We supply drive parts to makers of model aircraft and small robots, who now ask for a stronger, faster servo in the smallest common mounting size. We need a digital metal-gear micro servo of the 9 g class, sold without an arm.

1. Volume is 60,000 a year. Works cost, lead included, is at most 7 euros.
2. Our gear-cutting tools start at module 0.3. There is no budget for finer ones.
3. It drops into a 23 x 12 mm opening that is relieved for the lead at one end. Its two fixing holes are 4.1 mm, 27.8 mm apart, open to the ends through 2.5 mm slots. The output axis is 8.4 mm from the nearer hole.
4. It has at most 21 mm of depth below the mounting face and 12.5 mm above it.
5. It takes arms with a 21-tooth spline, 4.8 mm outside, held by an M2 screw.
6. At 6 V it gives 0.167 N m at stall, and 1,000 degrees a second without load.
7. It holds 0.5 kg on a 10 mm arm for long periods.
8. It turns at least 80 degrees each way, and survives being driven past its travel at stall.
9. Free play at the output is at most 1.5 degrees.
10. Pushing an arm on with 40 N must not jam or damage the gears.
11. It runs on 4.8 to 6 V and draws at most 1.44 W when moving freely. The command is a 1,500 microsecond pulse at neutral; 400 microseconds of change gives 40 degrees.
12. The lead is at least 190 mm long with a three-contact receiver plug at 2.54 mm pitch. A pull on it must not reach the solder joints.
13. Mass is at most 15 g with the lead.
14. It works from -20 to +60 C in dry places. No ingress rating is needed.

---

**What 12 mm of width allows**

With 0.9 mm walls the case is 9.7 mm wide inside. That limits both the motor and the largest gear wheel. An 8.5 x 12 mm coreless motor fits: 25,000 rpm and 1.6 mN m at stall on 6 V. The output needs 167 rpm, so the reduction must stay below 150:1.

| Choice | Option | Result |
|---|---|---|
| Stages | Three, about 5.2:1 each | A 9-tooth pinion needs a 47-tooth wheel; at module 0.3 that is 14.4 mm across, too wide |
| | **Four, about 3.4:1 each** | The largest wheel is 9.60 mm |
| Gear axes | One after another | Centre distances alone add up to 23.55 mm, over the 23 mm opening |
| | **Folded on to two axes** | Motor to output is 11.55 mm |
| Output bearings | Two ball bearings | A second bought bearing, for a lower end that carries only 41 N |
| | **One ball bearing, one plain journal** | Serves the cost aim |
| Case | Machined aluminium | About twice the density of filled nylon, and machining on every part |
| | **Moulded nylon, three parts** | Gears go in from above, electronics from below |

**Speed and torque through the train**

The stages are 8:28, 9:30 and twice 9:31, together 138:1. Free speed is 25,000 / 138.4 = 181 rpm, or 1,084 degrees a second. One tooth more on each of the first two wheels would give 148:1 and only 1.3% of speed to spare, which four greased stages would use up. Without losses the stall torque is 1.6 x 138.4 = 221 mN m, so the rating needs 75% efficiency. Allowing 5% loss in each mesh leaves 180 mN m. I size the structure for 0.20 N m.

Pinions of 8 and 9 teeth would be undercut, so they get a profile shift of +0.55 and the 31-tooth wheels -0.55. The first two wheels have a tooth fewer than their places allow, and fill them by having no shift. Centre distances are 5.55 and 6.0 mm. Face widths grow with the load: 0.6, 0.7, 1.3 and 2.0 mm. At the output the tooth force is 0.20 / 0.00465 = 43 N.

A hob cannot cut a pinion right beside a larger wheel. Each compound gear is therefore a brass wheel pressed on to a steel pinion. The pinion's teeth continue as low stumps that bite 0.08 mm, on the diameter, into the brass.

**Two axles and one ball bearing**

Gears 1 and 3 run on a 1.2 mm pin, held in the gear deck and in the top cover. The last mesh presses on it with 46 N. Taking the pin as simply supported over 6.0 mm, 46 x 1.3 x 4.7 / 6.0 = 47 N mm, or 47 / 0.17 = about 275 MPa. ISO 2338 pins are unhardened, so the supplier must confirm a yield strength above that.

Gear 2 turns freely on the sensor shaft, which also steadies the output's lower end. An MR85 bearing, 5 x 8 x 2 mm, carries the upper end. With mesh forces and a 20 N arm load all in one direction, the bearing sees about 57 N, below the roughly 90 N static rating usual for this size. With the arm load reversed, the plain journal sees 41 N, or 41 / (1.46 x 1.3) = 22 MPa on the nylon.

The shaft's 2.6 mm flange stands on the deck. A push on the output passes down the shaft into the deck and bypasses gear 2. At 40 N the flange presses with 40 / 3.0 mm² = 13 MPa.

**Output, stops and angle sensing**

Gear, stop lug, bearing neck and spline are one metal-injection-moulded piece. The lug reaches 4.75 mm radius, beyond the 4.11 mm tooth root, so a hob would cut through it. Moulding also avoids a joint between gear and spline.

The controller ends travel at 90 degrees, the lug meets the cover at 96, and the potentiometer's track ends at 105. The shaft grips the potentiometer's rotor by 0.03 mm, because play there would be lost motion. At 0.20 N m the stop carries 45 N on about 0.68 x 1.70 mm: 39 MPa. With the bearing 1 mm lower the face would be only 0.70 mm high and carry 94 MPa, which is high for moist nylon. Lug and stops have the same 0.5 degree draft, so they meet flat.

**Materials and processes at 60,000 a year**

| Piece | Material | Process and what it asks |
|---|---|---|
| Top, middle, bottom case | PA6-GF30 | Injection moulded with 0.5 degree draft on the walls; the deck's three seats are reamed in one jig |
| Output gear | 42CrMo4 | Metal injection moulded, tapped, hardened, neck ground, nickel-plated |
| Sensor shaft | 42CrMo4 | Turned; both flats milled in one set-up |
| Three wheels | Brass C360 | Turned and hobbed, the same either way up |
| Three pinions | 16MnCr5 | Turned, hobbed, case-hardened |
| Motor pinion | Brass C360 | Turned, reamed, hobbed |
| Control board | FR4 | Etched, placed and reflowed |
| Pad, label | Foam, PET | Die-cut |

Bought parts are the motor, potentiometer, bearing, gear pin, four 1.2 x 19 mm screws, and the lead with its plug.

**Board and lead**

The motor's two tags are soldered straight into the board, which lies under it with a foam pad between them. A MOSFET bridge drives the motor either way. When the output has stood still for a second at more than 38% duty, the firmware must keep the bridge at 38% until the output moves towards its target again. At 4.8 V a cold winding then gives 0.38 x 0.8 x 180 = 55 mN m, against 49 for the load to be held; a heavier one may sink. At 60 C copper has 16% more resistance, leaving 47, and less as the winding heats. Unless friction is shown to hold the rest, the duty must rise or the motor be stronger. Three wires join the potentiometer to the board.

The lead has three 28 AWG wires, 215 mm long. At 1.2 A stall they drop about 0.11 V (0.43 m x 0.21 ohm/m x 1.2 A). The case closes to 1.05 mm on the 1.2 mm insulation, with three barbs. Two pegs also key the board's cut corners against a pull.

**Building it from both sides**

1. Press the gear pin into the deck. Glue in the motor from below, with its pinion fitted; a stud lets it seat one way round only.
2. Stand the sensor shaft in the deck, then add gears 1, 2 and 3 with grease.
3. Press the output on to the shaft, with an anvil behind it in the empty sensor bay.
4. Fit the top cover with its bearing.
5. Push the potentiometer on at neutral; the shaft centres it while its glue sets.
6. Solder in the board with its lead, close the bottom cover, drive the screws and stick on the label.

The train is poor to service. The output is pressed on the shaft and traps gear 2, and the motor is both glued and soldered.

**Check against the brief**

1. Cost: not costed; quotes to set against the 7 euros are needed before release. Moulded cases, one ball bearing and hobbed brass wheels serve it.
2. Module: met, 0.3 throughout.
3. Opening: met. The case is 22.7 x 11.7 mm at its widest seam; holes, slots and output axis are as asked.
4. Depth: met, 18.2 mm below the mounting face to the screw heads and 12.1 mm above it.
5. Arm fit: met, 21 teeth, 4.8 mm, M2.
6. Stall torque: to be tested; 180 mN m estimated, 8% to spare. Speed: to be tested. Without gear drag it is 1,084 degrees a second, so drag may take 1 - 1,000 / 1,084 = 7.7%, or 0.077 x 1.6 = 0.12 mN m at the motor. The drag is not known and the torque is only an estimate, so both must be tested on the same train.
7. Holding: to be tested. The load is 0.5 x 9.81 x 0.010 = 0.049 N m. Motor heating decides, and there is no current limit or thermal cut-out. Stalled, the motor turns 6 x 1.2 = 7.2 W into heat and can burn, so before release the firmware, which is separate work, must be made to cut a lasting stall back to 38% duty. That leaves between 0.38 x 0.38 x 7.2 = 1.0 W and 0.38 x 7.2 = 2.7 W, depending on how far the winding smooths the pulses. Whether the winding stands this at 60 C is to be tested as well; if not, a lasting stall can still burn it, and the motor must be a stronger one, as less current may not hold the load.
8. Travel: met, the stops allow 96 degrees each way. Survival at the stops: to be tested; the face carries 39 MPa at stall and there is no buffer, so the spinning rotor's blow must be worked out too.
9. Play: to be tested. I estimate 1.1 degrees, but the cover's seats for bearing and pin have a position zone of 0.11 mm, which moves the last mesh. A pin hole 0.055 mm out shifts it by 0.055 x 4.7 / 6.0 = 0.043 mm and adds 2 x 0.043 x tan 20° / 4.65 = 0.0067 rad, or 0.4 degrees. That uses up the 1.5, so the zone must be narrowed.
10. Arm push: to be tested. The gears are bypassed, but the deck, 0.9 mm thick and 0.7 beside the shaft, may flex; its give must be worked out against the 0.15 mm between wheels.
11. Supply voltage: met by the 6 V motor and 3.3 V regulator. Running power: to be tested; leaving out a rubbing shaft seal helps. Pulse response: to be tested with the firmware, which is separate work.
12. Lead length and plug: met, 215 mm and three contacts at 2.54 mm. Pull: to be tested.
13. Mass: to be weighed, 12.8 g nominal; an estimate with all the lead's wire is 14.0 g, only 7% under the limit.
14. Temperature: to be tested. The grease is rated from -40 to 120 C. Shaft and seams are unsealed.

design.py (build123d, millimetres) builds the pieces and their assembly, and ends with product, the parts list, where each made piece names the folder of its shop programs. Its other words: bodies: what moves as one, the first standing still; joins: how the copies of a body hold; joints: a tree, each at 0 in the pose drawn; stops: copies that meet at the end of a range; couples: gears, screws, belts and cables; cables: drawn only; order: each copy with the way it comes from, and how far; show: about six seconds of the product at work; yearly: how many are made in a year; spec: the ratings, loads, sizes and flows of such a product; drives: what moves each axis; tools: tool points with their payload; tolerances: datums, sizes and fits that matter, by piece.

FILE: design.py
"""Digital metal-gear micro servo of the 9 g class: three-part case, four spur stages, one ball bearing."""
from math import acos, copysign, cos, pi, radians, sin, tan
from typing import NamedTuple

from build123d import *


# Case. X runs from the cable end to the label end; Z_ sizes are heights over the screw heads.
LENGTH, WIDTH, CORNER_R = 22.5, 11.5, 1.0
WALL, INSIDE_R = 0.9, 0.2
DRAFT, BOSS_DRAFT = 0.5, 1.0
EDGE_R, SMALL_R, SEAM_BREAK = 0.3, 0.15, 0.1
Z_BASE, Z_SCREW_SEAT, Z_LOW_SEAM, Z_HIGH_SEAM = 0.4, 1.0, 5.0, 16.1
Z_TAB, Z_ROOF, Z_LOBE, Z_TURRET = 18.2, 21.8, 25.8, 26.0
Z_BRIDGE, Z_RING, Z_BOSS, Z_TIP = 26.8, 27.2, 27.3, 30.3
SLOPE = tan(radians(DRAFT))
FLARE = (Z_HIGH_SEAM - Z_LOW_SEAM) * SLOPE  # the draft adds this to each side at the low seam
TAB_SPAN, TAB_WIDTH, TAB_T = 31.6, 11.3, 1.7
MOUNT_PITCH, MOUNT_D, MOUNT_SLOT = 27.8, 4.1, 2.5  # micro servo bay, 23 x 12
RIB_SPAN, RIB_W, RIB_H = 26.7, 1.6, 0.8
TURRET_D, RING_D, LOBE_D, BOSS_D, BRIDGE_W, SHAFT_HOLE_D = 11.4, 9.3, 5.8, 2.4, 2.2, 5.2
LABEL_X, LABEL_L, LABEL_W, LABEL_R, LABEL_T, LABEL_MARGIN = 7.4, 5.2, 9.0, 0.7, 0.15, 0.1
SCREW_X, SCREW_Y, HEAD_NOTCH_R = 9.9, 4.4, 1.35
SCREW_HEAD_D, SCREW_HEAD_H = 2.3, 1.0
SCREW_D, SCREW_L = 1.2, 19.0
SCREW_HOLE_D, PILOT_D, PILOT_DEPTH, POST_R = 1.3, 0.95, 4.5, 1.55
PEG_X, PEG_Y, PEG_H, LIP_PLAY, LEAD_IN = 7.5, 4.15, 1.0, 0.05, 0.15
Z_FLOOR, Z_CEILING, Z_LOBE_CEILING = 1.2, 20.8, 25.0
Z_DECK, Z_WELL, DECK_T, THRUST_D, JOURNAL_BOSS_D, TIP_ROOM = 16.6, 16.4, 0.9, 2.2, 3.2, 0.15
GEAR_ROOM_D, PINION_ROOM_D, SEAT_WALL, BAY_END_X = 9.9, 4.3, 0.7, 2.3
LEDGE_XS, LEDGE_L, LEDGE_Y, LEDGE_GAP = (-7.0, 6.0), 0.8, 4.1, 0.1
BOARD_PEG_X, BOARD_KEY_TAPER = -7.0, 8


class Teeth(NamedTuple):
    count: int
    shift: float
    topped: float = 0.0  # what the blank is turned under the full tip diameter
    thinned: float = 0.0  # the whole backlash of a mesh comes off its pinion

    @property
    def tip_d(self):
        return MODULE * (self.count + 2 + 2 * self.shift) - self.topped

    @property
    def root_d(self):
        return MODULE * (self.count - 2.5 + 2 * self.shift)


def centres(pinion, wheel):
    return MODULE * (pinion.count + wheel.count) / 2


# Gear train: 8:28, 9:30, 9:31 and 9:31, together 138:1
MODULE = 0.3
PRESSURE_ANGLE, SHIFT, TOPPING, BACKLASH = 20, 0.55, 0.12, 0.02
MOTOR_TEETH, FIRST_TEETH = Teeth(8, SHIFT, TOPPING, BACKLASH), Teeth(28, 0)
PINION_TEETH, WHEEL_TEETH = Teeth(9, SHIFT, TOPPING, BACKLASH), Teeth(31, -SHIFT)
SECOND_TEETH = Teeth(30, 0)  # like the first wheel, a tooth fewer than its place allows, made up by having no shift
OUTPUT_X = -5.5
PIN_X = OUTPUT_X + centres(PINION_TEETH, WHEEL_TEETH)
MOTOR_X = PIN_X + centres(MOTOR_TEETH, FIRST_TEETH) + MODULE / 2  # the place of the tooth left out

# The gears lie at rest on the deck. However far each one floats up, FACE_GAP stays between two wheels
FIRST_FACE, SECOND_FACE, THIRD_FACE, OUTPUT_FACE = 0.6, 0.7, 1.3, 2.0
PIN_FLOAT, GEAR_2_FLOAT, OUTPUT_FLOAT, FACE_GAP = 0.2, 0.1, 0.15, 0.15
Z_GEAR_1 = Z_WELL + FACE_GAP
Z_GEAR_2 = Z_GEAR_1 + FIRST_FACE + PIN_FLOAT + FACE_GAP
Z_GEAR_3 = Z_GEAR_2 + SECOND_FACE + GEAR_2_FLOAT + OUTPUT_FLOAT + FACE_GAP
Z_OUTPUT = Z_GEAR_3 + THIRD_FACE + PIN_FLOAT + FACE_GAP
Z_GEAR_ROOM = Z_OUTPUT + OUTPUT_FACE + OUTPUT_FLOAT + FACE_GAP
PINION_1_L = Z_GEAR_3 - Z_GEAR_1
PINION_2_L = Z_OUTPUT - GEAR_2_FLOAT - Z_GEAR_2
PINION_3_L = Z_GEAR_ROOM - PIN_FLOAT - Z_GEAR_3
WHEEL_BORE, STUB_BITE, BORE_BREAK, HUB_D, HUB_L = 2.5, 0.08, 0.1, 2.1, 0.1
PRESS, PIN_PRESS, NYLON_PRESS, SLIP, RUNNING_PLAY = 0.02, 0.015, 0.01, 0.02, 0.04
REAMING_STOCK, GRINDING_STOCK, SIZING_STOCK, SEAT_ZONE, SEAT_BAND = 0.15, 0.1, 0.02, 0.11, 0.011
PIN_D, PIN_L, Z_PIN, PIN_BOSS_D = 1.2, 12.0, 12.8, 2.8
PIN_BORE = PIN_D + 0.02  # a close fit on the ground pin keeps the output's backlash near one degree
Z_PIN_ROOM = Z_BOSS - 0.8  # an even roof over the hole, well clear of the pin, which ISO 2338 lets be 0.5 longer
MOTOR_PINION_L, Z_MOTOR_PINION = 1.2, 16.5

# Output shaft: 21-tooth micro servo spline, M2 arm screw, MR85 bearing
SPLINE_TEETH, SPLINE_D, SPLINE_ROOT_D, SPLINE_L, SPLINE_CHAMFER = 21, 4.8, 4.3, 3.3, 0.3
SPLINE_LAND, SPLINE_FLOOR = 0.22, 0.1
ARM_THREAD, ARM_PITCH, ARM_SINK_D = 2.0, 0.4, 2.5
ARM_THREAD_L, ARM_DRILL_L, COLLAR_D, NECK_PLAY = 4.5, 5.5, 6.0, 0.015
BEARING_BORE, BEARING_D, BEARING_W, RING_T, Z_BEARING, RELIEF_D, RELIEF_H = 5.0, 8.0, 2.0, 0.5, 24.5, 6.8, 0.1
ENTRY_L, SEAT_MOUTH = 0.3, 0.06
OUTPUT_L, COLLAR_L, NECK_D = Z_TIP - Z_OUTPUT, Z_BEARING - OUTPUT_FLOAT - Z_OUTPUT, BEARING_BORE - NECK_PLAY

# The controller's travel ends short of the stops, and the stops short of the potentiometer's track; degrees each way
TRAVEL, STOP_AT, TRACK_END = 90, 96, 105
STOP_REACH, STOP_HALF_ANGLE = 4.75, 10

# Sensor shaft, the same at both ends: its flange stands on the deck and takes a push on the output past the second gear
SHAFT_BORE, SHAFT_SEAT_L, FLANGE_D, FLANGE_T = 1.5, 1.8, 2.6, 0.4
ROTOR_ACROSS, ROTOR_GRIP, FLAT_BAND = 1.28, 0.03, 0.01  # the potentiometer's D-bore across its flat, and how much larger the shaft is there
SHAFT_D, AXLE_L, FLAT_L, Z_FLANGE = SHAFT_BORE - RUNNING_PLAY, Z_OUTPUT + SHAFT_SEAT_L - Z_GEAR_2, SHAFT_SEAT_L + GEAR_2_FLOAT, Z_GEAR_2 - FLANGE_T
SHAFT_L, Z_SHAFT = 2 * AXLE_L + FLANGE_T, Z_FLANGE - AXLE_L
FLAT_X = ROTOR_ACROSS + ROTOR_GRIP - SHAFT_D / 2
SEAT_D, SEAT_FLAT = SHAFT_D - PRESS, FLAT_X - PRESS / 2

# Motor and potentiometer hang under the deck
Z_UNDER_DECK = Z_DECK - DECK_T
MOTOR_D, MOTOR_L, NOSE_D, NOSE_H, MOTOR_SHAFT_D, MOTOR_PLAY = 8.5, 12.0, 3.4, 0.7, 1.0, 0.1
CLOCK_R, CLOCK_D, CLOCK_H = 2.9, 0.9, 0.5
BELL_D, BELL_L, BELL_T, BELL_FOOT, AIR_GAP = 7.4, 9.0, 0.35, -10.0, 0.1
TAG_D, TAG_L, TAG_PITCH = 0.6, 1.7, 5.6
POT_W, POT_H, POT_CORNER, ROTOR_D, WIPER_D, WIPER_T, ROTOR_FLOAT = 8.0, 3.5, 1.6, 3.0, 6.4, 1.0, 0.1
KEY_W, KEY_H, KEY_PITCH, KEY_SPAN = 0.55, 2.5, 2.0, POT_W + 0.15
LUG_W, LUG_T, LUG_L, LUG_Y, LUG_PITCH = 0.8, 0.3, 1.8, -2.5, 2.0

# The deck's three seats are cored small and reamed in one jig: place, diameter, top and bottom
JOURNAL, PIN_SEAT = (OUTPUT_X, SHAFT_BORE, Z_FLANGE, Z_UNDER_DECK), (PIN_X, PIN_D - NYLON_PRESS, Z_GEAR_1, Z_PIN)
NOSE_SEAT = (MOTOR_X, NOSE_D + SLIP, Z_DECK, Z_UNDER_DECK)

# Board, pad and lead
BOARD_X, BOARD_L, BOARD_W, BOARD_T, BOARD_CORNERS = 0.5, 19.0, 9.0, 0.8, (1.6, 2.5)
PAD_L, PAD_W, PAD_T, PAD_SQUEEZE = 7.0, 4.0, 0.5, 0.15
Z_BOARD = Z_UNDER_DECK - MOTOR_L - (PAD_T - PAD_SQUEEZE) - BOARD_T
TAG_HOLE_D, WIRE_HOLE_D, LEAD_PAD_X, LEAD_PAD_PITCH, SENSOR_PAD_Y, SENSOR_PAD_PITCH = 0.85, 0.6, -7.55, 1.6, -3.35, 1.4
WIRE_D, Z_LEAD = 1.2, 3.6
NOTCH_W, LEAD_SQUEEZE, BARB_W, BARB_H, SENSOR_WIRE_D, SLACK = 3 * WIRE_D + 0.2, 0.15, 0.3, 0.15, 0.6, 4.0
PLUG_L, PLUG_W, PLUG_H, PLUG_PITCH, CONTACT_W, CONTACT_L, CONTACT_T = 14.0, 7.9, 2.6, 2.54, 1.7, 11.0, 0.2  # JR receiver plug

ON_BASE = (Align.CENTER, Align.CENTER, Align.MIN)
SCREWS = GridLocations(2 * SCREW_X, 2 * SCREW_Y, 2, 2).local_locations


def level(z, origin=0.0):
    """The level plane at height z, in a piece whose origin lies at height origin."""
    return Plane.XY.offset(z - origin)


def top_edges(shape):
    return shape.edges().group_by(Axis.Z)[-1]


def polar(radius, angle):
    return radius * cos(angle), radius * sin(angle)


def spline_corners():
    """The corners of the serration, anticlockwise."""
    pitch, land, floor = 2 * pi / SPLINE_TEETH, SPLINE_LAND / SPLINE_D, SPLINE_FLOOR / SPLINE_ROOT_D
    tooth = ((SPLINE_ROOT_D, floor - pitch / 2), (SPLINE_D, -land), (SPLINE_D, land), (SPLINE_ROOT_D, pitch / 2 - floor))
    return [polar(diameter / 2, k * pitch + angle) for k in range(SPLINE_TEETH) for diameter, angle in tooth]


def tooth_outline(teeth):
    """Involute teeth, one of them along +X."""
    count, angle = teeth.count, radians(PRESSURE_ANGLE)
    tip, root, base = teeth.tip_d / 2, teeth.root_d / 2, MODULE * count / 2 * cos(angle)
    thickness = MODULE * (pi / 2 + 2 * teeth.shift * tan(angle)) - teeth.thinned
    involute = lambda a: tan(a) - a
    half = lambda r: thickness / (MODULE * count) + involute(angle) - involute(acos(min(base / r, 1)))
    start, pitch = max(base, root), 2 * pi / count
    radii = [start + (tip - start) * (k / 4) ** 1.5 for k in range(5)]
    edges = []
    for k in range(count):
        mid = k * pitch
        for side in (-1, 1):
            edges.append(Edge.make_spline([polar(r, mid + side * half(r)) for r in radii]))
            if root < base:
                edges.append(Edge.make_line(polar(root, mid + side * half(base)), polar(base, mid + side * half(base))))
        edges.append(Edge.make_three_point_arc(*(polar(tip, mid + a) for a in (-half(tip), 0, half(tip)))))
        edges.append(Edge.make_three_point_arc(*(polar(root, mid + a) for a in (half(start), pitch / 2, pitch - half(start)))))
    face = Face(Wire(edges))
    return face if face.normal_at().Z > 0 else -face


def case_outline(grow=0.0):
    with BuildSketch() as outline:
        RectangleRounded(LENGTH + 2 * grow, WIDTH + 2 * grow, CORNER_R + grow)
    return outline.sketch


def corner_blocks(radius):
    """The four corners of the case, from a radius inside each screw outward."""
    with BuildSketch() as blocks:
        with GridLocations(2 * (SCREW_X + radius), 2 * (SCREW_Y + radius), 2, 2):
            RectangleRounded(4 * radius, 4 * radius, radius)
    return blocks.sketch


def room_outline(grow=0.0):
    """The inside of the case, between its walls and the four screw posts."""
    posts = corner_blocks(POST_R - grow)
    with BuildSketch() as room:
        Rectangle(LENGTH - 2 * (WALL - grow), WIDTH - 2 * (WALL - grow))
        add(posts, mode=Mode.SUBTRACT)
        walls = room.vertices().filter_by(lambda v: abs(v.X) > LENGTH / 2 - WALL + grow - 1e-3 or abs(v.Y) > WIDTH / 2 - WALL + grow - 1e-3)
        fillet(walls, EDGE_R + grow)
    return room.sketch


def peg_corners(near=BOARD_PEG_X, far=True):
    """What lies beyond the inner corners of the pegs: two at the cable end from x = near, and two at the far end."""
    xs = [near - SCREW_Y] + [PEG_X + SCREW_Y] * far
    with BuildSketch() as corners:
        with Locations([(x, side * (PEG_Y + SCREW_Y)) for x in xs for side in (-1, 1)]):
            RectangleRounded(2 * SCREW_Y, 2 * SCREW_Y, EDGE_R)
    return corners.sketch


def sector(radius, half_angle):
    """A slice of a circle, half_angle degrees to each side of -X."""
    ends = [polar(radius, radians(180 + side * half_angle)) for side in (-1, 1)]
    with BuildSketch() as slice_:
        with BuildLine():
            Polyline(ends[0], (0, 0), ends[1])
            ThreePointArc(ends[1], (-radius, 0), ends[0])
        make_face()
    return slice_.sketch


def d_outline(diameter, flat):
    """A circle with a flat toward +X."""
    with BuildSketch() as outline:
        Circle(diameter / 2)
        with Locations((flat, 0)):
            Rectangle(diameter, diameter, align=(Align.MIN, Align.CENTER), mode=Mode.SUBTRACT)
    return outline.sketch


def barbs(xs, z, way):
    """Ridges across the lead's notch that stand up (way = 1) or hang (way = -1) from height z."""
    with BuildPart() as ridges:
        with BuildSketch(Plane.XZ):
            with Locations([(x, z) for x in xs]):
                Polygon(*[(side * width / 2, way * height) for side, width, height in
                          ((-way, BARB_W, 0), (way, BARB_W, 0), (way, BARB_W / 3, BARB_H), (-way, BARB_W / 3, BARB_H))], align=None)
        extrude(amount=NOTCH_W / 2 - LIP_PLAY, both=True)
    return ridges.part


def drafted(outline, plane, height, angle=DRAFT, edge_r=0.0):
    """A prism that narrows away from its plane, up or down; edge_r rounds the edge of its far end."""
    with BuildPart() as prism:
        extrude(plane * outline, height)
        draft(prism.faces().filter_by(Plane.XY, reverse=True), plane, copysign(angle, height))
        if edge_r:
            fillet(prism.edges().group_by(Axis.Z)[-1 if height > 0 else 0], edge_r)
    return prism.part


def make_top_cover():
    """Origin: the middle of the face that lies on the middle case."""
    at = lambda z: level(z, Z_HIGH_SEAM)
    output, pin, midway = Pos(OUTPUT_X, 0), Pos(PIN_X, 0), Pos((OUTPUT_X + PIN_X) / 2, 0)
    reach, z_turret_foot = PIN_X - OUTPUT_X, Z_ROOF - EDGE_R
    narrowing = (Z_GEAR_ROOM - Z_HIGH_SEAM) * SLOPE
    with BuildSketch() as tabs:
        RectangleRounded(TAB_SPAN, TAB_WIDTH, CORNER_R)
        with GridLocations(MOUNT_PITCH, 0, 2, 1):
            Circle(MOUNT_D / 2, mode=Mode.SUBTRACT)
        with GridLocations(TAB_SPAN, 0, 2, 1):
            Rectangle(MOUNT_D, MOUNT_SLOT, mode=Mode.SUBTRACT)
    track = output * sector(GEAR_ROOM_D / 2 - narrowing, STOP_AT + STOP_HALF_ANGLE)
    ribs = [Pos(0, side * (TAB_WIDTH - RIB_W) / 2) * SlotOverall(RIB_SPAN, RIB_W) for side in (-1, 1)]
    turret, ring, boss = output * Circle(TURRET_D / 2), output * Circle(RING_D / 2), pin * Circle(BOSS_D / 2)
    lobe, bridge = midway * SlotCenterToCenter(reach, LOBE_D), midway * Rectangle(reach, BRIDGE_W)
    wheel_room, pinion_room = Circle(GEAR_ROOM_D / 2), Circle(PINION_ROOM_D / 2)
    with BuildPart() as cover:
        # Body, tabs with their slotted eyes, and ribs; the mould parts under the tabs
        add(drafted(case_outline(), at(Z_TAB), Z_ROOF - Z_TAB, edge_r=EDGE_R))
        add(drafted(case_outline(), at(Z_TAB), Z_HIGH_SEAM - Z_TAB))
        add(drafted(tabs.sketch, at(Z_TAB), TAB_T, BOSS_DRAFT, SMALL_R))
        add([drafted(rib, at(Z_TAB), TAB_T + RIB_H, BOSS_DRAFT, SMALL_R) for rib in ribs])

        # Turret with the bearing's ring, lobe with the pin's boss, and the bridge between them
        add(drafted(turret, at(z_turret_foot), Z_TURRET - z_turret_foot, DRAFT, SMALL_R))
        add(drafted(ring, at(Z_TURRET), Z_RING - Z_TURRET, BOSS_DRAFT, SMALL_R))
        add(drafted(lobe, at(Z_ROOF), Z_LOBE - Z_ROOF, BOSS_DRAFT, SMALL_R))
        add(drafted(bridge, at(Z_LOBE), Z_BRIDGE - Z_LOBE, BOSS_DRAFT, SMALL_R))
        add(drafted(boss, at(Z_LOBE), Z_BOSS - Z_LOBE, BOSS_DRAFT, SMALL_R))

        # The label's recess
        with BuildSketch(at(Z_ROOF)):
            with Locations((LABEL_X, 0)):
                RectangleRounded(LABEL_L + 2 * LABEL_MARGIN, LABEL_W + 2 * LABEL_MARGIN, LABEL_R + LABEL_MARGIN)
        extrude(amount=-LABEL_T, mode=Mode.SUBTRACT)

        # Gear room, eased round the wheels; the lobe is cored out round a boss that holds the pin just above the last mesh
        for outline, top in ((room_outline(), Z_CEILING), (pin * wheel_room, Z_CEILING), (output * wheel_room, Z_GEAR_ROOM), (pin * pinion_room, Z_GEAR_ROOM)):
            add(drafted(outline, Plane.XY, top - Z_HIGH_SEAM, edge_r=INSIDE_R if top == Z_CEILING else 0), mode=Mode.SUBTRACT)
        with BuildSketch(mode=Mode.PRIVATE) as lobe_room:
            with Locations(pin):
                Circle(PINION_ROOM_D / 2 - narrowing)
            with Locations(output):
                Circle(BEARING_D / 2 + SEAT_WALL, mode=Mode.SUBTRACT)
            with Locations(midway):
                SlotCenterToCenter(reach, BOSS_D, mode=Mode.SUBTRACT)
        add(drafted(lobe_room.sketch, at(Z_GEAR_ROOM), Z_LOBE_CEILING - Z_GEAR_ROOM), mode=Mode.SUBTRACT)

        # Track of the output's stop lug; its two ends are the stops, which the lug meets face to face
        add(drafted(track, at(Z_GEAR_ROOM), Z_BEARING + LIP_PLAY - Z_GEAR_ROOM), mode=Mode.SUBTRACT)

        # Bearing seat with its lead-in, relief for the inner ring, and the shaft's hole
        seat, shoulder = (BEARING_D - PRESS) / 2, Z_BEARING + BEARING_W
        with BuildSketch(Plane.XZ.shift_origin((OUTPUT_X, 0, -Z_HIGH_SEAM))):
            Polygon((0, Z_GEAR_ROOM), (seat + SEAT_MOUTH + SLIP, Z_GEAR_ROOM), (seat + SEAT_MOUTH, Z_BEARING), (seat, Z_BEARING + ENTRY_L), (seat, shoulder),
                    (RELIEF_D / 2, shoulder), (RELIEF_D / 2, shoulder + RELIEF_H), (SHAFT_HOLE_D / 2, shoulder + RELIEF_H),
                    (SHAFT_HOLE_D / 2, Z_RING), (0, Z_RING), align=None)
        revolve(axis=Axis((OUTPUT_X, 0, 0), (0, 0, 1)), mode=Mode.SUBTRACT)

        # Blind holes for the gear pin and the case screws
        with Locations(Plane((PIN_X, 0, Z_GEAR_ROOM - Z_HIGH_SEAM), z_dir=(0, 0, -1))):
            CounterSinkHole((PIN_D + SLIP) / 2, PIN_D / 2 + LEAD_IN, Z_PIN_ROOM - Z_GEAR_ROOM, 90)
        with Locations([place * Rot(180, 0, 0) for place in SCREWS]):
            CounterSinkHole(PILOT_D / 2, PILOT_D / 2 + LEAD_IN, PILOT_DEPTH, 60)
    return cover.part


def make_middle_case(stock=0.0):
    """Origin: the middle of the face that lies on the bottom cover. stock is what the mould leaves in the deck's seats."""
    at = lambda z: level(z, Z_LOW_SEAM)
    height, depth = Z_HIGH_SEAM - Z_LOW_SEAM, Z_UNDER_DECK - Z_LOW_SEAM
    pocket_r = (MOTOR_D + MOTOR_PLAY) / 2 + depth * SLOPE
    pocket, pin_boss = Pos(MOTOR_X, 0) * Circle(pocket_r), Pos(PIN_X, 0) * Circle(PIN_BOSS_D / 2)
    stud = Pos(MOTOR_X + CLOCK_R, 0) * Circle(CLOCK_D / 2 - LIP_PLAY)
    with BuildPart() as case:
        add(drafted(case_outline(FLARE), Plane.XY, height))
        chamfer(top_edges(case), SEAM_BREAK)

        # The gear deck stands up into the top cover and locates it
        extrude(at(Z_HIGH_SEAM) * room_outline(-LIP_PLAY), Z_DECK - Z_HIGH_SEAM)
        chamfer(top_edges(case), LEAD_IN)

        # Boss that the sensor shaft's flange bears on, and a well across the deck for the first wheel, with that gear's boss
        with Locations((OUTPUT_X, 0, Z_DECK - Z_LOW_SEAM)):
            Cylinder(JOURNAL_BOSS_D / 2, Z_FLANGE - Z_DECK, align=ON_BASE)
        with Locations((PIN_X, 0, Z_WELL - Z_LOW_SEAM)):
            Box(FIRST_TEETH.tip_d + 2 * TIP_ROOM, WIDTH, DECK_T, align=ON_BASE, mode=Mode.SUBTRACT)
            Cylinder(THRUST_D / 2, Z_GEAR_1 - Z_WELL, align=ON_BASE)

        # Sensor bay, up to the motor's sleeve
        with BuildSketch(mode=Mode.PRIVATE) as bay:
            add(room_outline(FLARE))
            add(peg_corners(), mode=Mode.SUBTRACT)
            with Locations((MOTOR_X, 0)):
                Circle(pocket_r + WALL, mode=Mode.SUBTRACT)
            with Locations((BAY_END_X, 0)):
                Rectangle(LENGTH, WIDTH, align=(Align.MIN, Align.CENTER), mode=Mode.SUBTRACT)
            fillet(bay.vertices().group_by(Axis.X)[-1], EDGE_R)
        add(drafted(bay.sketch, Plane.XY, depth), mode=Mode.SUBTRACT)

        # Ribs that, with the two near pegs, key the potentiometer; they have a lead-in, and play that lets the sensor shaft centre it before its glue sets
        with BuildSketch(at(Z_UNDER_DECK)):
            with Locations((OUTPUT_X, 0)):
                with Locations((KEY_PITCH / 2, 0)):
                    Rectangle(KEY_W, WIDTH - WALL)
                with GridLocations(0, KEY_PITCH, 1, 2):
                    Rectangle(WIDTH - WALL, KEY_W)
                Rectangle(KEY_SPAN, KEY_SPAN, mode=Mode.SUBTRACT)
        extrude(amount=-KEY_H)
        key_feet = case.edges().filter_by_position(Axis.Z, depth - KEY_H - 1e-3, depth - KEY_H + 1e-3)
        chamfer([e for e in key_feet if abs(max(abs(e.center().X - OUTPUT_X), abs(e.center().Y)) - KEY_SPAN / 2) < 1e-3], EDGE_R)

        # Boss of the gear pin, and the motor's pocket, with a stud that lets the motor seat one way round only
        add(drafted(pin_boss, at(Z_UNDER_DECK), Z_PIN - WALL - Z_UNDER_DECK, BOSS_DRAFT))
        add(drafted(pocket, Plane.XY, depth, edge_r=INSIDE_R), mode=Mode.SUBTRACT)
        add(drafted(stud, at(Z_UNDER_DECK), -CLOCK_H, BOSS_DRAFT, INSIDE_R))

        # Pegs that locate the bottom cover
        with BuildSketch():
            add(room_outline(FLARE - LIP_PLAY))
            add(peg_corners(), mode=Mode.INTERSECT)
        extrude(amount=-PEG_H)
        chamfer(case.edges().group_by(Axis.Z)[0].filter_by(lambda e: e.center().X > 0), LEAD_IN)

        # The two at the cable end reach down to seat the board, and key its cut corners against a pull on the lead
        with BuildSketch():
            add(room_outline(FLARE - LIP_PLAY))
            add(peg_corners(far=False), mode=Mode.INTERSECT)
        extrude(amount=Z_BOARD + BOARD_T - Z_LOW_SEAM)
        with BuildSketch(mode=Mode.PRIVATE) as keys:
            add(room_outline(FLARE - LIP_PLAY))
            add(peg_corners(BOARD_X - BOARD_L / 2 + BOARD_CORNERS[0], far=False), mode=Mode.INTERSECT)
            with Locations((BOARD_X - 2 * LIP_PLAY, 0)):
                Polygon(*board_corners(), align=None, mode=Mode.SUBTRACT)
        add([drafted(key, at(Z_BOARD + BOARD_T), -BOARD_T, BOARD_KEY_TAPER) for key in keys.faces()])

        # Tongue that squeezes the lead in its notch, with two barbs that bite into the insulation
        wall_x, z_tongue = (WALL - LENGTH) / 2 - FLARE, Z_LEAD + WIRE_D / 2 - LEAD_SQUEEZE - Z_LOW_SEAM
        with Locations((wall_x, 0, z_tongue)):
            Box(WALL, NOTCH_W - 2 * LIP_PLAY, -z_tongue, align=ON_BASE)
        add(barbs([wall_x + side * (WALL - BARB_W) / 2 for side in (-1, 1)], z_tongue, -1))

        # Holes for the motor's nose, the sensor shaft, the gear pin and the case screws
        with Locations(Plane((MOTOR_X, 0, depth), z_dir=(0, 0, -1))):
            CounterSinkHole((NOSE_D + SLIP - stock) / 2, NOSE_D / 2 + LEAD_IN, DECK_T, 90)
        for x, diameter, top, bottom in (JOURNAL, PIN_SEAT):
            with Locations((x, 0, top - Z_LOW_SEAM)):
                CounterSinkHole((diameter - stock) / 2, diameter / 2 + BORE_BREAK, top - bottom, 90)
        with Locations(SCREWS):
            Cone(SCREW_HOLE_D / 2 + FLARE, SCREW_HOLE_D / 2, height, align=ON_BASE, mode=Mode.SUBTRACT)
    return case.part


def make_bottom_cover():
    """Origin: the middle of its rim, which faces up."""
    at = lambda z: level(z, Z_LOW_SEAM)
    with BuildPart() as cover:
        add(drafted(case_outline(FLARE), Plane.XY, Z_BASE - Z_LOW_SEAM))
        fillet(cover.edges().group_by(Axis.Z)[0], SMALL_R)
        chamfer(top_edges(cover), SEAM_BREAK)

        # The screw heads lie in notches at the corners
        extrude(at(Z_BASE) * corner_blocks(HEAD_NOTCH_R), Z_SCREW_SEAT - Z_BASE, mode=Mode.SUBTRACT)
        with Locations(SCREWS):
            Hole(SCREW_HOLE_D / 2)

        # Room for the board, four ledges under it, and the lead's notch, with a barb between those of the tongue
        add(drafted(room_outline(FLARE), Plane.XY, Z_FLOOR - Z_LOW_SEAM, edge_r=INSIDE_R), mode=Mode.SUBTRACT)
        with BuildSketch(at(Z_FLOOR)):
            with Locations([(x, 0) for x in LEDGE_XS]):
                Rectangle(LEDGE_L, WIDTH - WALL)
            Rectangle(LENGTH, 2 * LEDGE_Y, mode=Mode.SUBTRACT)
        extrude(amount=Z_BOARD - LEDGE_GAP - Z_FLOOR, taper=BOSS_DRAFT)
        with Locations((-LENGTH / 2, 0, 0)):
            Box(2 * WALL, NOTCH_W, Z_LOW_SEAM - Z_LEAD + WIRE_D / 2, align=(Align.CENTER, Align.CENTER, Align.MAX), mode=Mode.SUBTRACT)
        add(barbs([(WALL - LENGTH) / 2 - FLARE], Z_LEAD - WIRE_D / 2 - Z_LOW_SEAM, 1))
    return cover.part


def make_label():
    with BuildPart() as label:
        with BuildSketch():
            RectangleRounded(LABEL_L, LABEL_W, LABEL_R)
        extrude(amount=LABEL_T)
    return label.part


def make_output_gear(moulded=False):
    """Gear, stop lug, bearing neck and spline in one piece. Origin: the underside of the gear. As moulded it has stock on neck and seat, and no thread."""
    foot, stock, sizing = OUTPUT_L - SPLINE_L, GRINDING_STOCK * moulded, SIZING_STOCK * moulded
    gear, lug, seat = tooth_outline(WHEEL_TEETH), sector(STOP_REACH, STOP_HALF_ANGLE), d_outline(SEAT_D - 2 * sizing, SEAT_FLAT - sizing)
    with BuildPart() as splined_end:
        # The teeth run down into the neck's chamfer, so that they draw from the mould
        with BuildSketch(level(foot - LEAD_IN)):
            Polygon(*spline_corners(), align=None)
        extrude(amount=SPLINE_L + LEAD_IN)
        with BuildSketch(Plane.XZ):
            Polygon((SPLINE_D / 2 - SPLINE_CHAMFER, OUTPUT_L), (SPLINE_D, OUTPUT_L), (SPLINE_D, OUTPUT_L - SPLINE_CHAMFER - SPLINE_D / 2), align=None)
        revolve(mode=Mode.SUBTRACT)
    with BuildPart() as output:
        # The neck slips into the bearing, whose inner ring meets the collar
        Cylinder(NECK_D / 2 + stock, foot, align=ON_BASE)
        chamfer(top_edges(output), LEAD_IN + stock)
        Cylinder(COLLAR_D / 2, COLLAR_L, align=ON_BASE)

        # Gear, and on it the stop lug, which passes under the bearing's outer ring and has the same draft as the stops
        extrude(gear, OUTPUT_FACE)
        add(drafted(lug, level(OUTPUT_FACE), COLLAR_L - RELIEF_H - OUTPUT_FACE))

        # Spline and the arm screw's hole
        add(splined_end.part)
        if not moulded:
            with Locations((0, 0, OUTPUT_L)):
                CounterSinkHole(ARM_THREAD / 2, ARM_SINK_D / 2, ARM_THREAD_L, 90)
                Hole((ARM_THREAD - ARM_PITCH) / 2, ARM_DRILL_L)

        # D-shaped seat that clocks the sensor shaft to the lug; its floor sets the second gear's end play
        extrude(seat, SHAFT_SEAT_L, mode=Mode.SUBTRACT)
        Cone(SEAT_D / 2 + BORE_BREAK, SEAT_D / 4, SEAT_D / 4 + BORE_BREAK, align=ON_BASE, mode=Mode.SUBTRACT)
    return output.part


def make_sensor_shaft():
    """Stands in the deck's journal as the second gear's axle; one flat keys the output gear, the other turns the potentiometer"""
    with BuildPart() as shaft:
        with BuildSketch(Plane.XZ):
            r = SHAFT_D / 2
            Polygon((0, 0), (r - LEAD_IN, 0), (r, ENTRY_L), (r, SHAFT_L - ENTRY_L), (r - LEAD_IN, SHAFT_L), (0, SHAFT_L), align=None)
        revolve()
        with Locations((0, 0, AXLE_L)):
            Cylinder(FLANGE_D / 2, FLANGE_T, align=ON_BASE)
        with Locations((FLAT_X, 0, 0), (FLAT_X, 0, SHAFT_L - FLAT_L)):
            Box(SHAFT_D, SHAFT_D, FLAT_L, align=(Align.MIN, Align.CENTER, Align.MIN), mode=Mode.SUBTRACT)
    return shaft.part


def wheel(teeth, face):
    """A wheel that is the same either way up, with a lead-in at each end of its bore"""
    outline = tooth_outline(teeth)
    with BuildPart() as blank:
        extrude(outline, face)
        with Locations(Plane.YX, level(face)):
            CounterSinkHole(WHEEL_BORE / 2, WHEEL_BORE / 2 + BORE_BREAK, face, 90)
    return blank.part


def make_first_wheel():
    return wheel(FIRST_TEETH, FIRST_FACE)


def make_second_wheel():
    return wheel(SECOND_TEETH, SECOND_FACE)


def make_third_wheel():
    return wheel(WHEEL_TEETH, THIRD_FACE)


def pinion(stub, length, bore):
    """The teeth run on as stumps along the stub, and key themselves into the brass wheel; a plain hub on top takes the end thrust"""
    outline = tooth_outline(PINION_TEETH)
    with BuildPart() as part:
        extrude(outline, length - HUB_L)
        with BuildSketch():
            Circle(PINION_TEETH.tip_d)
            Circle((WHEEL_BORE + STUB_BITE) / 2, mode=Mode.SUBTRACT)
        extrude(amount=stub, mode=Mode.SUBTRACT)
        Cylinder(HUB_D / 2, length, align=ON_BASE)
        with Locations(Plane.YX):
            CounterSinkHole(bore / 2, bore / 2 + BORE_BREAK, length, 90)
    return part.part


def make_first_pinion():
    return pinion(FIRST_FACE, PINION_1_L, PIN_BORE)


def make_second_pinion():
    return pinion(SECOND_FACE, PINION_2_L, SHAFT_BORE)


def make_third_pinion():
    return pinion(THIRD_FACE, PINION_3_L, PIN_BORE)


def make_motor_pinion():
    outline = tooth_outline(MOTOR_TEETH)
    with BuildPart() as part:
        extrude(outline, MOTOR_PINION_L)
        Hole((MOTOR_SHAFT_D - PIN_PRESS) / 2)
    return part.part


def board_corners():
    """The board's outline about its middle; the corners are cut to pass the screw posts."""
    (near, far), x, y = BOARD_CORNERS, BOARD_L / 2, BOARD_W / 2
    return [(-x, near - y), (near - x, -y), (x - far, -y), (x, far - y), (x, y - far), (x - far, y), (near - x, y), (-x, y - near)]


def make_control_board():
    with BuildPart() as board:
        with BuildSketch():
            Polygon(*board_corners(), align=None)
            with Locations((MOTOR_X - BOARD_X, 0)), GridLocations(0, TAG_PITCH, 1, 2):
                Circle(TAG_HOLE_D / 2, mode=Mode.SUBTRACT)
            with Locations((OUTPUT_X - BOARD_X, SENSOR_PAD_Y)), GridLocations(SENSOR_PAD_PITCH, 0, 3, 1):
                Circle(WIRE_HOLE_D / 2, mode=Mode.SUBTRACT)
        extrude(amount=BOARD_T)
    return board.part


def make_insulating_pad():
    with BuildPart() as pad:
        with BuildSketch():
            RectangleRounded(PAD_L, PAD_W, CORNER_R)
        extrude(amount=PAD_T)
    return pad.part


# Bought pieces

def make_motor():
    """Can, magnet and brush cap. Origin: the front face of the can, which has one locating hole."""
    with BuildPart() as motor:
        with Locations((0, 0, -MOTOR_L)):
            Cylinder(MOTOR_D / 2, MOTOR_L, align=ON_BASE)
        chamfer(motor.edges().filter_by(GeomType.CIRCLE), EDGE_R)
        Cylinder(NOSE_D / 2, NOSE_H, align=ON_BASE)
        with Locations((0, 0, BELL_FOOT - AIR_GAP)):
            Cylinder(BELL_D / 2 + AIR_GAP, BELL_L + 2 * AIR_GAP, align=ON_BASE, mode=Mode.SUBTRACT)
        with Locations((0, 0, BELL_FOOT + BELL_T + AIR_GAP)):
            Cylinder(BELL_D / 2 - BELL_T - AIR_GAP, BELL_L, align=ON_BASE)
            Cylinder((MOTOR_SHAFT_D + RUNNING_PLAY) / 2, MOTOR_L, align=ON_BASE, mode=Mode.SUBTRACT)
        with Locations((0, 0, -MOTOR_L - TAG_L)), GridLocations(0, TAG_PITCH, 1, 2):
            Cylinder(TAG_D / 2, TAG_L, align=ON_BASE)
        with Locations((CLOCK_R, 0)):
            Hole(CLOCK_D / 2, CLOCK_H + AIR_GAP)
    return motor.part


def make_motor_rotor():
    """The hollow winding on its shaft."""
    with BuildPart() as rotor:
        with Locations((0, 0, BELL_FOOT)):
            Cylinder(BELL_D / 2, BELL_L, align=ON_BASE)
            with Locations((0, 0, BELL_T)):
                Cylinder(BELL_D / 2 - BELL_T, BELL_L, align=ON_BASE, mode=Mode.SUBTRACT)
            Cylinder(MOTOR_SHAFT_D / 2, Z_MOTOR_PINION + MOTOR_PINION_L - Z_UNDER_DECK - BELL_FOOT, align=ON_BASE)
    return rotor.part


def make_potentiometer():
    """Housing with the carbon track and its three lugs. Origin: the face that lies under the deck."""
    with BuildPart() as pot:
        with BuildSketch() as plan:
            Rectangle(POT_W, POT_W)
            chamfer(plan.vertices(), POT_CORNER)
        extrude(amount=-POT_H)
        with Locations((0, 0, -POT_H / 2)):
            Hole(ROTOR_D / 2 + ROTOR_FLOAT)
            Cylinder(WIPER_D / 2 + 2 * ROTOR_FLOAT, WIPER_T + RUNNING_PLAY, mode=Mode.SUBTRACT)
        with Locations((0, LUG_Y, -POT_H - LUG_L)), GridLocations(LUG_PITCH, 0, 3, 1):
            Box(LUG_W, LUG_T, LUG_L, align=ON_BASE)
    return pot.part


def make_potentiometer_rotor():
    """The wiper's disc on a hub that floats in the housing, so it takes no side load. Its bore starts round, and ends in a flat that grips the shaft. Origin: its middle."""
    length, bore_r, flat_top = POT_H - 2 * ROTOR_FLOAT, SHAFT_BORE / 2, Z_SHAFT + SHAFT_SEAT_L - (Z_UNDER_DECK - POT_H / 2)
    bore = d_outline(SHAFT_BORE, ROTOR_ACROSS - bore_r)
    with BuildPart() as rotor:
        Cylinder(ROTOR_D / 2, length)
        Cylinder(WIPER_D / 2, WIPER_T)
        extrude(bore, POT_H, both=True, mode=Mode.SUBTRACT)
        with Locations((0, 0, length / 2)):
            CounterSinkHole(bore_r, bore_r + ENTRY_L, length / 2 - flat_top, 90)
        with Locations((0, 0, flat_top)):
            Cone(bore_r / 2, bore_r, bore_r, align=(Align.CENTER, Align.CENTER, Align.MAX), mode=Mode.SUBTRACT)
    return rotor.part


def bearing_ring(bore, outside):
    with BuildPart() as ring:
        Cylinder(outside / 2, BEARING_W, align=ON_BASE)
        Hole(bore / 2)
        chamfer(ring.edges().filter_by(GeomType.CIRCLE), BORE_BREAK)
    return ring.part


def make_bearing_inner_ring():
    return bearing_ring(BEARING_BORE, BEARING_BORE + 2 * RING_T)


def make_bearing_outer_ring():
    return bearing_ring(BEARING_BORE + 2 * (RING_T + RUNNING_PLAY), BEARING_D)


def make_gear_pin():
    with BuildPart() as pin:
        Cylinder(PIN_D / 2, PIN_L, align=ON_BASE)
        chamfer(pin.edges().filter_by(GeomType.CIRCLE), PIN_D / 10)
    return pin.part


def make_case_screw():
    """Origin: under the head; the shank points to -Z."""
    with BuildPart() as screw:
        Cylinder(SCREW_HEAD_D / 2, SCREW_HEAD_H, align=ON_BASE)
        fillet(top_edges(screw), SCREW_HEAD_H / 2)
        with Locations((0, 0, -SCREW_L)):
            Cone(SCREW_D / 10, SCREW_D / 2, 0.8 * SCREW_D, align=ON_BASE)
        with Locations((0, 0, 0.8 * SCREW_D - SCREW_L)):
            Cylinder(SCREW_D / 2, SCREW_L - 0.8 * SCREW_D, align=ON_BASE)
        with BuildSketch(level(SCREW_HEAD_H)):
            with PolarLocations(0, 2, angular_range=180):
                Rectangle(SCREW_D, SCREW_D / 4)
        extrude(amount=-SCREW_HEAD_H / 2, mode=Mode.SUBTRACT)
    return screw.part


def make_plug():
    """Origin: the underside, at the end where the wires go in; it points along +X."""
    with BuildPart() as plug:
        Box(PLUG_L, PLUG_W, PLUG_H, align=(Align.MIN, Align.CENTER, Align.MIN))
        chamfer(plug.edges().filter_by(Axis.X).group_by(Axis.Z)[0], 2 * EDGE_R)
        with Locations((0, 0, PLUG_H / 2)), GridLocations(0, PLUG_PITCH, 1, 3):
            Box(PLUG_L - WALL, CONTACT_W, CONTACT_W, align=(Align.MIN, Align.CENTER, Align.CENTER), mode=Mode.SUBTRACT)
            Box(PLUG_L, WALL, WALL, align=(Align.MIN, Align.CENTER, Align.CENTER), mode=Mode.SUBTRACT)
        with Locations((0.7 * PLUG_L, 0, PLUG_H)), GridLocations(0, PLUG_PITCH, 1, 3):
            Box(PLUG_L / 4, WIRE_D, PLUG_H / 2, mode=Mode.SUBTRACT)
    return plug.part


def make_plug_contact():
    """Origin: its crimped end."""
    with BuildPart() as contact:
        Box(CONTACT_L, CONTACT_W, CONTACT_W, align=(Align.MIN, Align.CENTER, Align.CENTER))
        with Locations((CONTACT_L / 3, 0, 0)):
            Box(CONTACT_L, CONTACT_W - 2 * CONTACT_T, CONTACT_W - 2 * CONTACT_T, align=(Align.MIN, Align.CENTER, Align.CENTER), mode=Mode.SUBTRACT)
    return contact.part


LEAD_SWEEP = ((-25, -0.4), (-41, 1.7))
LOOP_R, SLANT_X, PLUG_X, PLUG_FAN = 17.0, -64.0, -73.0, 12.0
LOOP_X = -117.5  # makes the lead 215 long
PLUG_AT = Pos(PLUG_X, 0, 0)
CONTACT_X = PLUG_L - WALL - CONTACT_L


def lead_wire(lane, colour):
    """One wire of the flat lead, from its pad to its contact; lane is -1, 0 or 1 across the lead."""
    y, lying, out, back = lane * WIRE_D, WIRE_D / 2, [-1, 0, 0], [1, 0, 0]
    points = [([LEAD_PAD_X, lane * LEAD_PAD_PITCH, Z_BOARD + BOARD_T + WIRE_D / 2], out),
              ([-LENGTH / 2 + WALL, y, Z_LEAD], out), ([-LENGTH / 2 - WALL, y, Z_LEAD], out),
              *(([x, side + y, Z_LEAD], out) for x, side in LEAD_SWEEP),
              ([SLANT_X - y / 2, y - LOOP_R, lying], [-1, -1, 0]),
              ([LOOP_X, y - 2 * LOOP_R, lying], out), ([LOOP_X - LOOP_R + y, -LOOP_R, lying], [0, 1, 0]), ([LOOP_X, -y, lying], back),
              ([PLUG_X - PLUG_FAN, -y, lying], back), ([PLUG_X, -lane * PLUG_PITCH, PLUG_H / 2], back),
              ([PLUG_X + CONTACT_X, -lane * PLUG_PITCH, PLUG_H / 2], back)]
    return {"d": WIRE_D, "finish": colour + " plastic", "through": [["case", at, way] for at, way in points]}


def sensor_wire(lane, colour):
    """From a lug of the potentiometer to its hole in the board, with a bow of slack for soldering"""
    lug = [OUTPUT_X + lane * LUG_PITCH, LUG_Y, Z_UNDER_DECK - POT_H - LUG_L]
    pad = [OUTPUT_X + lane * SENSOR_PAD_PITCH, SENSOR_PAD_Y, Z_BOARD + BOARD_T]
    bow = [(lug[0] + pad[0]) / 2, LUG_Y + SLACK, (lug[2] + pad[2]) / 2]
    return {"d": SENSOR_WIRE_D, "finish": colour + " plastic", "through": [["case", at, [0, 0, -1]] for at in (lug, bow, pad)]}

if __name__ == "__main__":
    case_screw, plug_contact = make_case_screw(), make_plug_contact()
    assembly = Compound(children=[
        Pos(0, 0, Z_LOW_SEAM) * make_middle_case(),  # Middle case-1
        Pos(0, 0, Z_HIGH_SEAM) * make_top_cover(),  # Top cover-1
        Pos(0, 0, Z_LOW_SEAM) * make_bottom_cover(),  # Bottom cover-1
        *[place * Pos(0, 0, Z_SCREW_SEAT) * Rot(180, 0, 0) * case_screw for place in SCREWS],  # Case screw
        Pos(LABEL_X, 0, Z_ROOF - LABEL_T) * make_label(),  # Label-1
        Pos(OUTPUT_X, 0, Z_OUTPUT) * make_output_gear(),  # Output gear-1
        Pos(OUTPUT_X, 0, Z_SHAFT) * make_sensor_shaft(),  # Sensor shaft-1
        Pos(OUTPUT_X, 0, Z_BEARING) * make_bearing_inner_ring(),  # Bearing inner ring-1
        Pos(OUTPUT_X, 0, Z_BEARING) * make_bearing_outer_ring(),  # Bearing outer ring-1
        Pos(PIN_X, 0, Z_PIN) * make_gear_pin(),  # Gear pin-1
        Pos(PIN_X, 0, Z_GEAR_1) * make_first_wheel(),  # First wheel-1
        Pos(PIN_X, 0, Z_GEAR_1) * make_first_pinion(),  # First pinion-1
        Pos(OUTPUT_X, 0, Z_GEAR_2) * make_second_wheel(),  # Second wheel-1
        Pos(OUTPUT_X, 0, Z_GEAR_2) * make_second_pinion(),  # Second pinion-1
        Pos(PIN_X, 0, Z_GEAR_3) * make_third_wheel(),  # Third wheel-1
        Pos(PIN_X, 0, Z_GEAR_3) * make_third_pinion(),  # Third pinion-1
        Pos(MOTOR_X, 0, Z_UNDER_DECK) * make_motor(),  # Motor-1
        Pos(MOTOR_X, 0, Z_UNDER_DECK) * make_motor_rotor(),  # Motor rotor-1
        Pos(MOTOR_X, 0, Z_MOTOR_PINION) * Rot(0, 0, 180 / MOTOR_TEETH.count) * make_motor_pinion(),  # Motor pinion-1
        Pos(OUTPUT_X, 0, Z_UNDER_DECK) * make_potentiometer(),  # Potentiometer-1
        Pos(OUTPUT_X, 0, Z_UNDER_DECK - POT_H / 2) * make_potentiometer_rotor(),  # Potentiometer rotor-1
        Pos(BOARD_X, 0, Z_BOARD) * make_control_board(),  # Control board-1
        Pos(MOTOR_X, 0, Z_BOARD + BOARD_T) * make_insulating_pad(),  # Insulating pad-1
        PLUG_AT * make_plug(),  # Plug-1
        *[PLUG_AT * Pos(CONTACT_X, lane * PLUG_PITCH, PLUG_H / 2) * plug_contact for lane in (-1, 0, 1)],  # Plug contact
    ])

UP, DOWN = [0, 0, 1], [0, 0, -1]
CASE = {"material": "PA6-GF30", "finish": "black plastic"}
MOTOR = "coreless DC motor 8.5 x 12, 6 V, 25000 rpm, stall 1.6 mN m 1.2 A, with solder tags and a locating hole"
POT = f"hollow-shaft servo potentiometer 5 kOhm, {2 * TRACK_END} degrees, {SHAFT_BORE:g} mm D-bore, {ROTOR_ACROSS:g} across the flat"
BEARING = "ball bearing MR85 5x8x2"
PLUG = "JR servo plug, 3 crimp contacts at 2.54 mm, 3 A"
GREASE = "PAO lithium grease NLGI 1, safe for plastics, -40 to 120 C: 5 mg in the bore and on the teeth"
SCREW_COPIES = [f"Case screw-{n}" for n in (1, 2, 3, 4)]
SEATS_AT = Z_BEARING + BEARING_W / 2 - Z_HIGH_SEAM
CONTACT_COPIES = [f"Plug contact-{n}" for n in (1, 2, 3)]


def shaft(name, moves, x, z, **more):
    return {"name": name, "type": "hinge", "on": "case", "moves": moves, "at": [x, 0, z], "axis": UP, **more}


def stage(follows, drive, pinion_teeth, wheel_teeth, between):
    return {"follows": follows, "drive": drive, "ratio": -wheel_teeth.count / pinion_teeth.count, "between": between}


product = {
    "name": "Digital metal-gear micro servo",
    "yearly": 60000,
    "pieces": {
        "Top cover": {"folder": "top_cover", **CASE},
        "Middle case": {"folder": "middle_case", **CASE},
        "Bottom cover": {"folder": "bottom_cover", **CASE},
        "Label": {"folder": "label", "material": "PET", "finish": "black plastic"},
        "Output gear": {"folder": "output_gear", "material": "alloy steel 42CrMo4", "finish": "nickel"},
        "Sensor shaft": {"folder": "sensor_shaft", "material": "alloy steel 42CrMo4", "finish": "steel"},
        "First wheel": {"folder": "first_wheel", "material": "brass C360", "finish": "brass"},
        "Second wheel": {"folder": "second_wheel", "material": "brass C360", "finish": "brass"},
        "Third wheel": {"folder": "third_wheel", "material": "brass C360", "finish": "brass"},
        "First pinion": {"folder": "first_pinion", "material": "case-hardening steel 16MnCr5", "finish": "steel"},
        "Second pinion": {"folder": "second_pinion", "material": "case-hardening steel 16MnCr5", "finish": "steel"},
        "Third pinion": {"folder": "third_pinion", "material": "case-hardening steel 16MnCr5", "finish": "steel"},
        "Motor pinion": {"folder": "motor_pinion", "material": "brass C360", "finish": "brass"},
        "Control board": {"folder": "control_board", "material": "FR4", "finish": "green"},
        "Insulating pad": {"folder": "insulating_pad", "material": "foam", "finish": "dark grey foam"},
        "Case screw": {"bought": f"TAPPING {SCREW_D}x{SCREW_L:g}", "finish": "blackened steel"},
        "Gear pin": {"bought": f"ISO2338 {PIN_D}x{PIN_L:g}"},
        "Bearing inner ring": {"bought": BEARING, "material": "bearing steel 100Cr6", "finish": "steel", "grams": 0.1},
        "Bearing outer ring": {"bought": BEARING, "material": "bearing steel 100Cr6", "finish": "steel", "grams": 0.16},
        "Motor": {"bought": MOTOR, "material": "steel", "finish": "nickel", "grams": 2.5},
        "Motor rotor": {"bought": MOTOR, "material": "copper", "finish": "copper", "grams": 0.5},
        "Potentiometer": {"bought": POT, "material": "PBT-GF30", "finish": "green plastic", "grams": 0.5},
        "Potentiometer rotor": {"bought": POT, "material": "acetal (POM)", "finish": "black plastic", "grams": 0.08},
        "Plug": {"bought": PLUG, "material": "PA6", "finish": "black plastic", "grams": 0.2},
        "Plug contact": {"bought": PLUG, "material": "phosphor bronze", "finish": "gold", "grams": 0.06},
    },
    "bodies": {
        "case": ["Middle case-1"],
        "output shaft": ["Output gear-1", "Bearing inner ring-1", "Sensor shaft-1", "Potentiometer rotor-1"],
        "third gear": ["Third wheel-1", "Third pinion-1"],
        "second gear": ["Second wheel-1", "Second pinion-1"],
        "first gear": ["First wheel-1", "First pinion-1"],
        "rotor": ["Motor rotor-1", "Motor pinion-1"],
    },
    "joins": [
        ["First pinion-1", "First wheel-1", "press"],
        ["Second pinion-1", "Second wheel-1", "press"],
        ["Third pinion-1", "Third wheel-1", "press"],
        ["Motor pinion-1", "Motor rotor-1", "press"],
        ["Sensor shaft-1", "Output gear-1", "press"],
        ["Bearing outer ring-1", "Top cover-1", "press"],
        ["Gear pin-1", "Middle case-1", "press"],
        ["Potentiometer-1", "Middle case-1", "glue"],
        ["Motor-1", "Middle case-1", "glue"],
        ["Control board-1", "Motor-1", "solder"],
        ["Insulating pad-1", "Control board-1", "glue"],
        ["Label-1", "Top cover-1", "glue"],
    ],
    "joints": [
        # A pulse change of 400 microseconds gives 40 degrees; the range is the controller's, and the stops lie beyond it
        shaft("output", "output shaft", OUTPUT_X, Z_BEARING, range=[-TRAVEL, TRAVEL]),
        shaft("gear 3", "third gear", PIN_X, Z_GEAR_3),
        shaft("gear 2", "second gear", OUTPUT_X, Z_GEAR_2),  # it runs on the sensor shaft, but its turns are counted against the case
        shaft("gear 1", "first gear", PIN_X, Z_GEAR_1),
        shaft("motor", "rotor", MOTOR_X, Z_UNDER_DECK),
    ],
    "stops": [{"joint": "output", "at": end, "between": ["Output gear-1", "Top cover-1"]} for end in (-STOP_AT, STOP_AT)],
    "couples": [
        stage("gear 3", "output", PINION_TEETH, WHEEL_TEETH, ["Third pinion-1", "Output gear-1"]),
        stage("gear 2", "gear 3", PINION_TEETH, WHEEL_TEETH, ["Second pinion-1", "Third wheel-1"]),
        stage("gear 1", "gear 2", PINION_TEETH, SECOND_TEETH, ["First pinion-1", "Second wheel-1"]),
        stage("motor", "gear 1", MOTOR_TEETH, FIRST_TEETH, ["Motor pinion-1", "First wheel-1"]),
    ],
    "drives": [{"joint": "output", "by": ["Motor-1", "Motor rotor-1"], "rated": 0.055, "peak": 0.167, "speed": 1000, "brake": False}],
    "tools": [{"on": "Output gear-1", "at": [OUTPUT_X, 0, Z_TIP], "payload_kg": 0.5}],
    # Supply: 4.8 to 6 V from the receiver, 0.24 A running and 1.2 A stalled, on the red and brown wires (28 AWG).
    # 3.3 V, 5 mA, from the board's regulator, for the controller and the potentiometer.
    # Motor: the MOSFET bridge Q1 and Q2, through its two tags, which are soldered into the board.
    # Potentiometer: three wires to the board; the wiper goes to the controller's converter.
    # Command: the orange wire, through a resistor to the controller. There is no brake, stop input, current limit or thermal cut-out.
    # The controller is programmed through three test pads and the lead's supply pads, with the bridge off; its firmware is no part of this design, but must cut a lasting stall back to 38% duty.
    "cables": [
        lead_wire(-1, "orange"), lead_wire(0, "red"), lead_wire(1, "brown"),
        sensor_wire(-1, "black"), sensor_wire(0, "yellow"), sensor_wire(1, "red"),
    ],
    "order": [
        {"put": ["Middle case-1"]},
        {"put": ["Gear pin-1"], "from": UP, "travel": 6},
        {"group": "motor", "steps": [
            {"put": ["Motor-1", "Motor rotor-1"]},
            {"put": ["Motor pinion-1"], "from": UP, "travel": 4}]},
        {"put": ["@motor"], "from": DOWN, "travel": 17},
        # Both axles stand before any gear goes on; the sensor shaft's flats face the gear pin
        {"put": ["Sensor shaft-1"], "from": UP, "travel": 6, "grease": GREASE},
        {"group": "gear 1", "steps": [{"put": ["First wheel-1"]}, {"put": ["First pinion-1"], "from": UP, "travel": 4}]},
        {"put": ["@gear 1"], "from": UP, "travel": 11, "grease": GREASE},
        {"group": "gear 2", "steps": [{"put": ["Second wheel-1"]}, {"put": ["Second pinion-1"], "from": UP, "travel": 4}]},
        {"put": ["@gear 2"], "from": UP, "travel": 10, "grease": GREASE},
        {"group": "gear 3", "steps": [{"put": ["Third wheel-1"]}, {"put": ["Third pinion-1"], "from": UP, "travel": 4}]},
        {"put": ["@gear 3"], "from": UP, "travel": 9, "grease": GREASE},
        # The output meshes before its seat grips; a cupped anvil in the empty sensor bay backs the shaft while it is pressed home
        {"put": ["Output gear-1"], "from": UP, "travel": 8},
        # The bearing is pressed to its shoulder in the cover, by its outer ring, and then slips over the output's neck
        {"group": "cover", "steps": [
            {"put": ["Top cover-1"]},
            {"put": ["Bearing inner ring-1", "Bearing outer ring-1"], "from": DOWN, "travel": 12}]},
        {"put": ["@cover"], "from": UP, "travel": 15},
        # With output and rotor at neutral, the potentiometer is pushed on to the shaft, which centres it while its glue sets
        {"put": ["Potentiometer-1", "Potentiometer rotor-1"], "from": DOWN, "travel": 20},
        {"group": "board", "steps": [
            {"put": ["Control board-1"]},
            {"put": ["Insulating pad-1"], "from": UP, "travel": 4}]},
        {"put": ["@board"], "from": DOWN, "travel": 6},
        {"put": ["Plug-1", *CONTACT_COPIES], "from": UP, "travel": 5},
        {"put": ["Bottom cover-1"], "from": DOWN, "travel": 8},
        {"put": SCREW_COPIES, "from": DOWN, "travel": 20},
        {"put": ["Label-1"], "from": UP, "travel": 6},
    ],
    "show": [
        {"move": {"output": 40}, "seconds": 0.8},
        {"move": {"output": -40}, "seconds": 1.2},
        {"move": {"output": TRAVEL}, "seconds": 1.4},
        {"move": {"output": -TRAVEL}, "seconds": 1.8},
        {"move": {"output": 0}, "seconds": 1.0},
    ],
    "tolerances": {
        # The cover's bearing seat and pin hole set the last stage's centre distance
        "Top cover": {
            "datums": [[LENGTH / 2 - WALL / 2, 0, 0], [OUTPUT_X, 0, SEATS_AT]],
            "features": [{"at": [x, 0, SEATS_AT], "d": diameter, "position": SEAT_ZONE} for x, diameter in ((OUTPUT_X, BEARING_D - PRESS), (PIN_X, PIN_D + SLIP))]},
        # The shaft grips both in its seat and in the rotor, so the potentiometer follows the output with no lost motion
        "Sensor shaft": {"features": [feature for z in (SHAFT_SEAT_L / 2, SHAFT_L - SHAFT_SEAT_L / 2) for feature in (
            {"at": [0, 0, z], "d": SHAFT_D, "size": "h7"}, {"at": [FLAT_X, 0, z], "place": FLAT_BAND})]},
        "Output gear": {"features": [{"at": [0, 0, SHAFT_SEAT_L / 2], "d": SEAT_D, "size": [-SEAT_BAND, SEAT_BAND]}]}},
    "spec": {"grams": 12.8, "volts": 6, "watts": 1.44, "celsius": [-20, 60], "rpm": 25000,
             "mates": [["Output gear-1", f"M{ARM_THREAD:g}"]],
             "loads": [{"joint": "output", "newton_metres": 0.167}]},
}
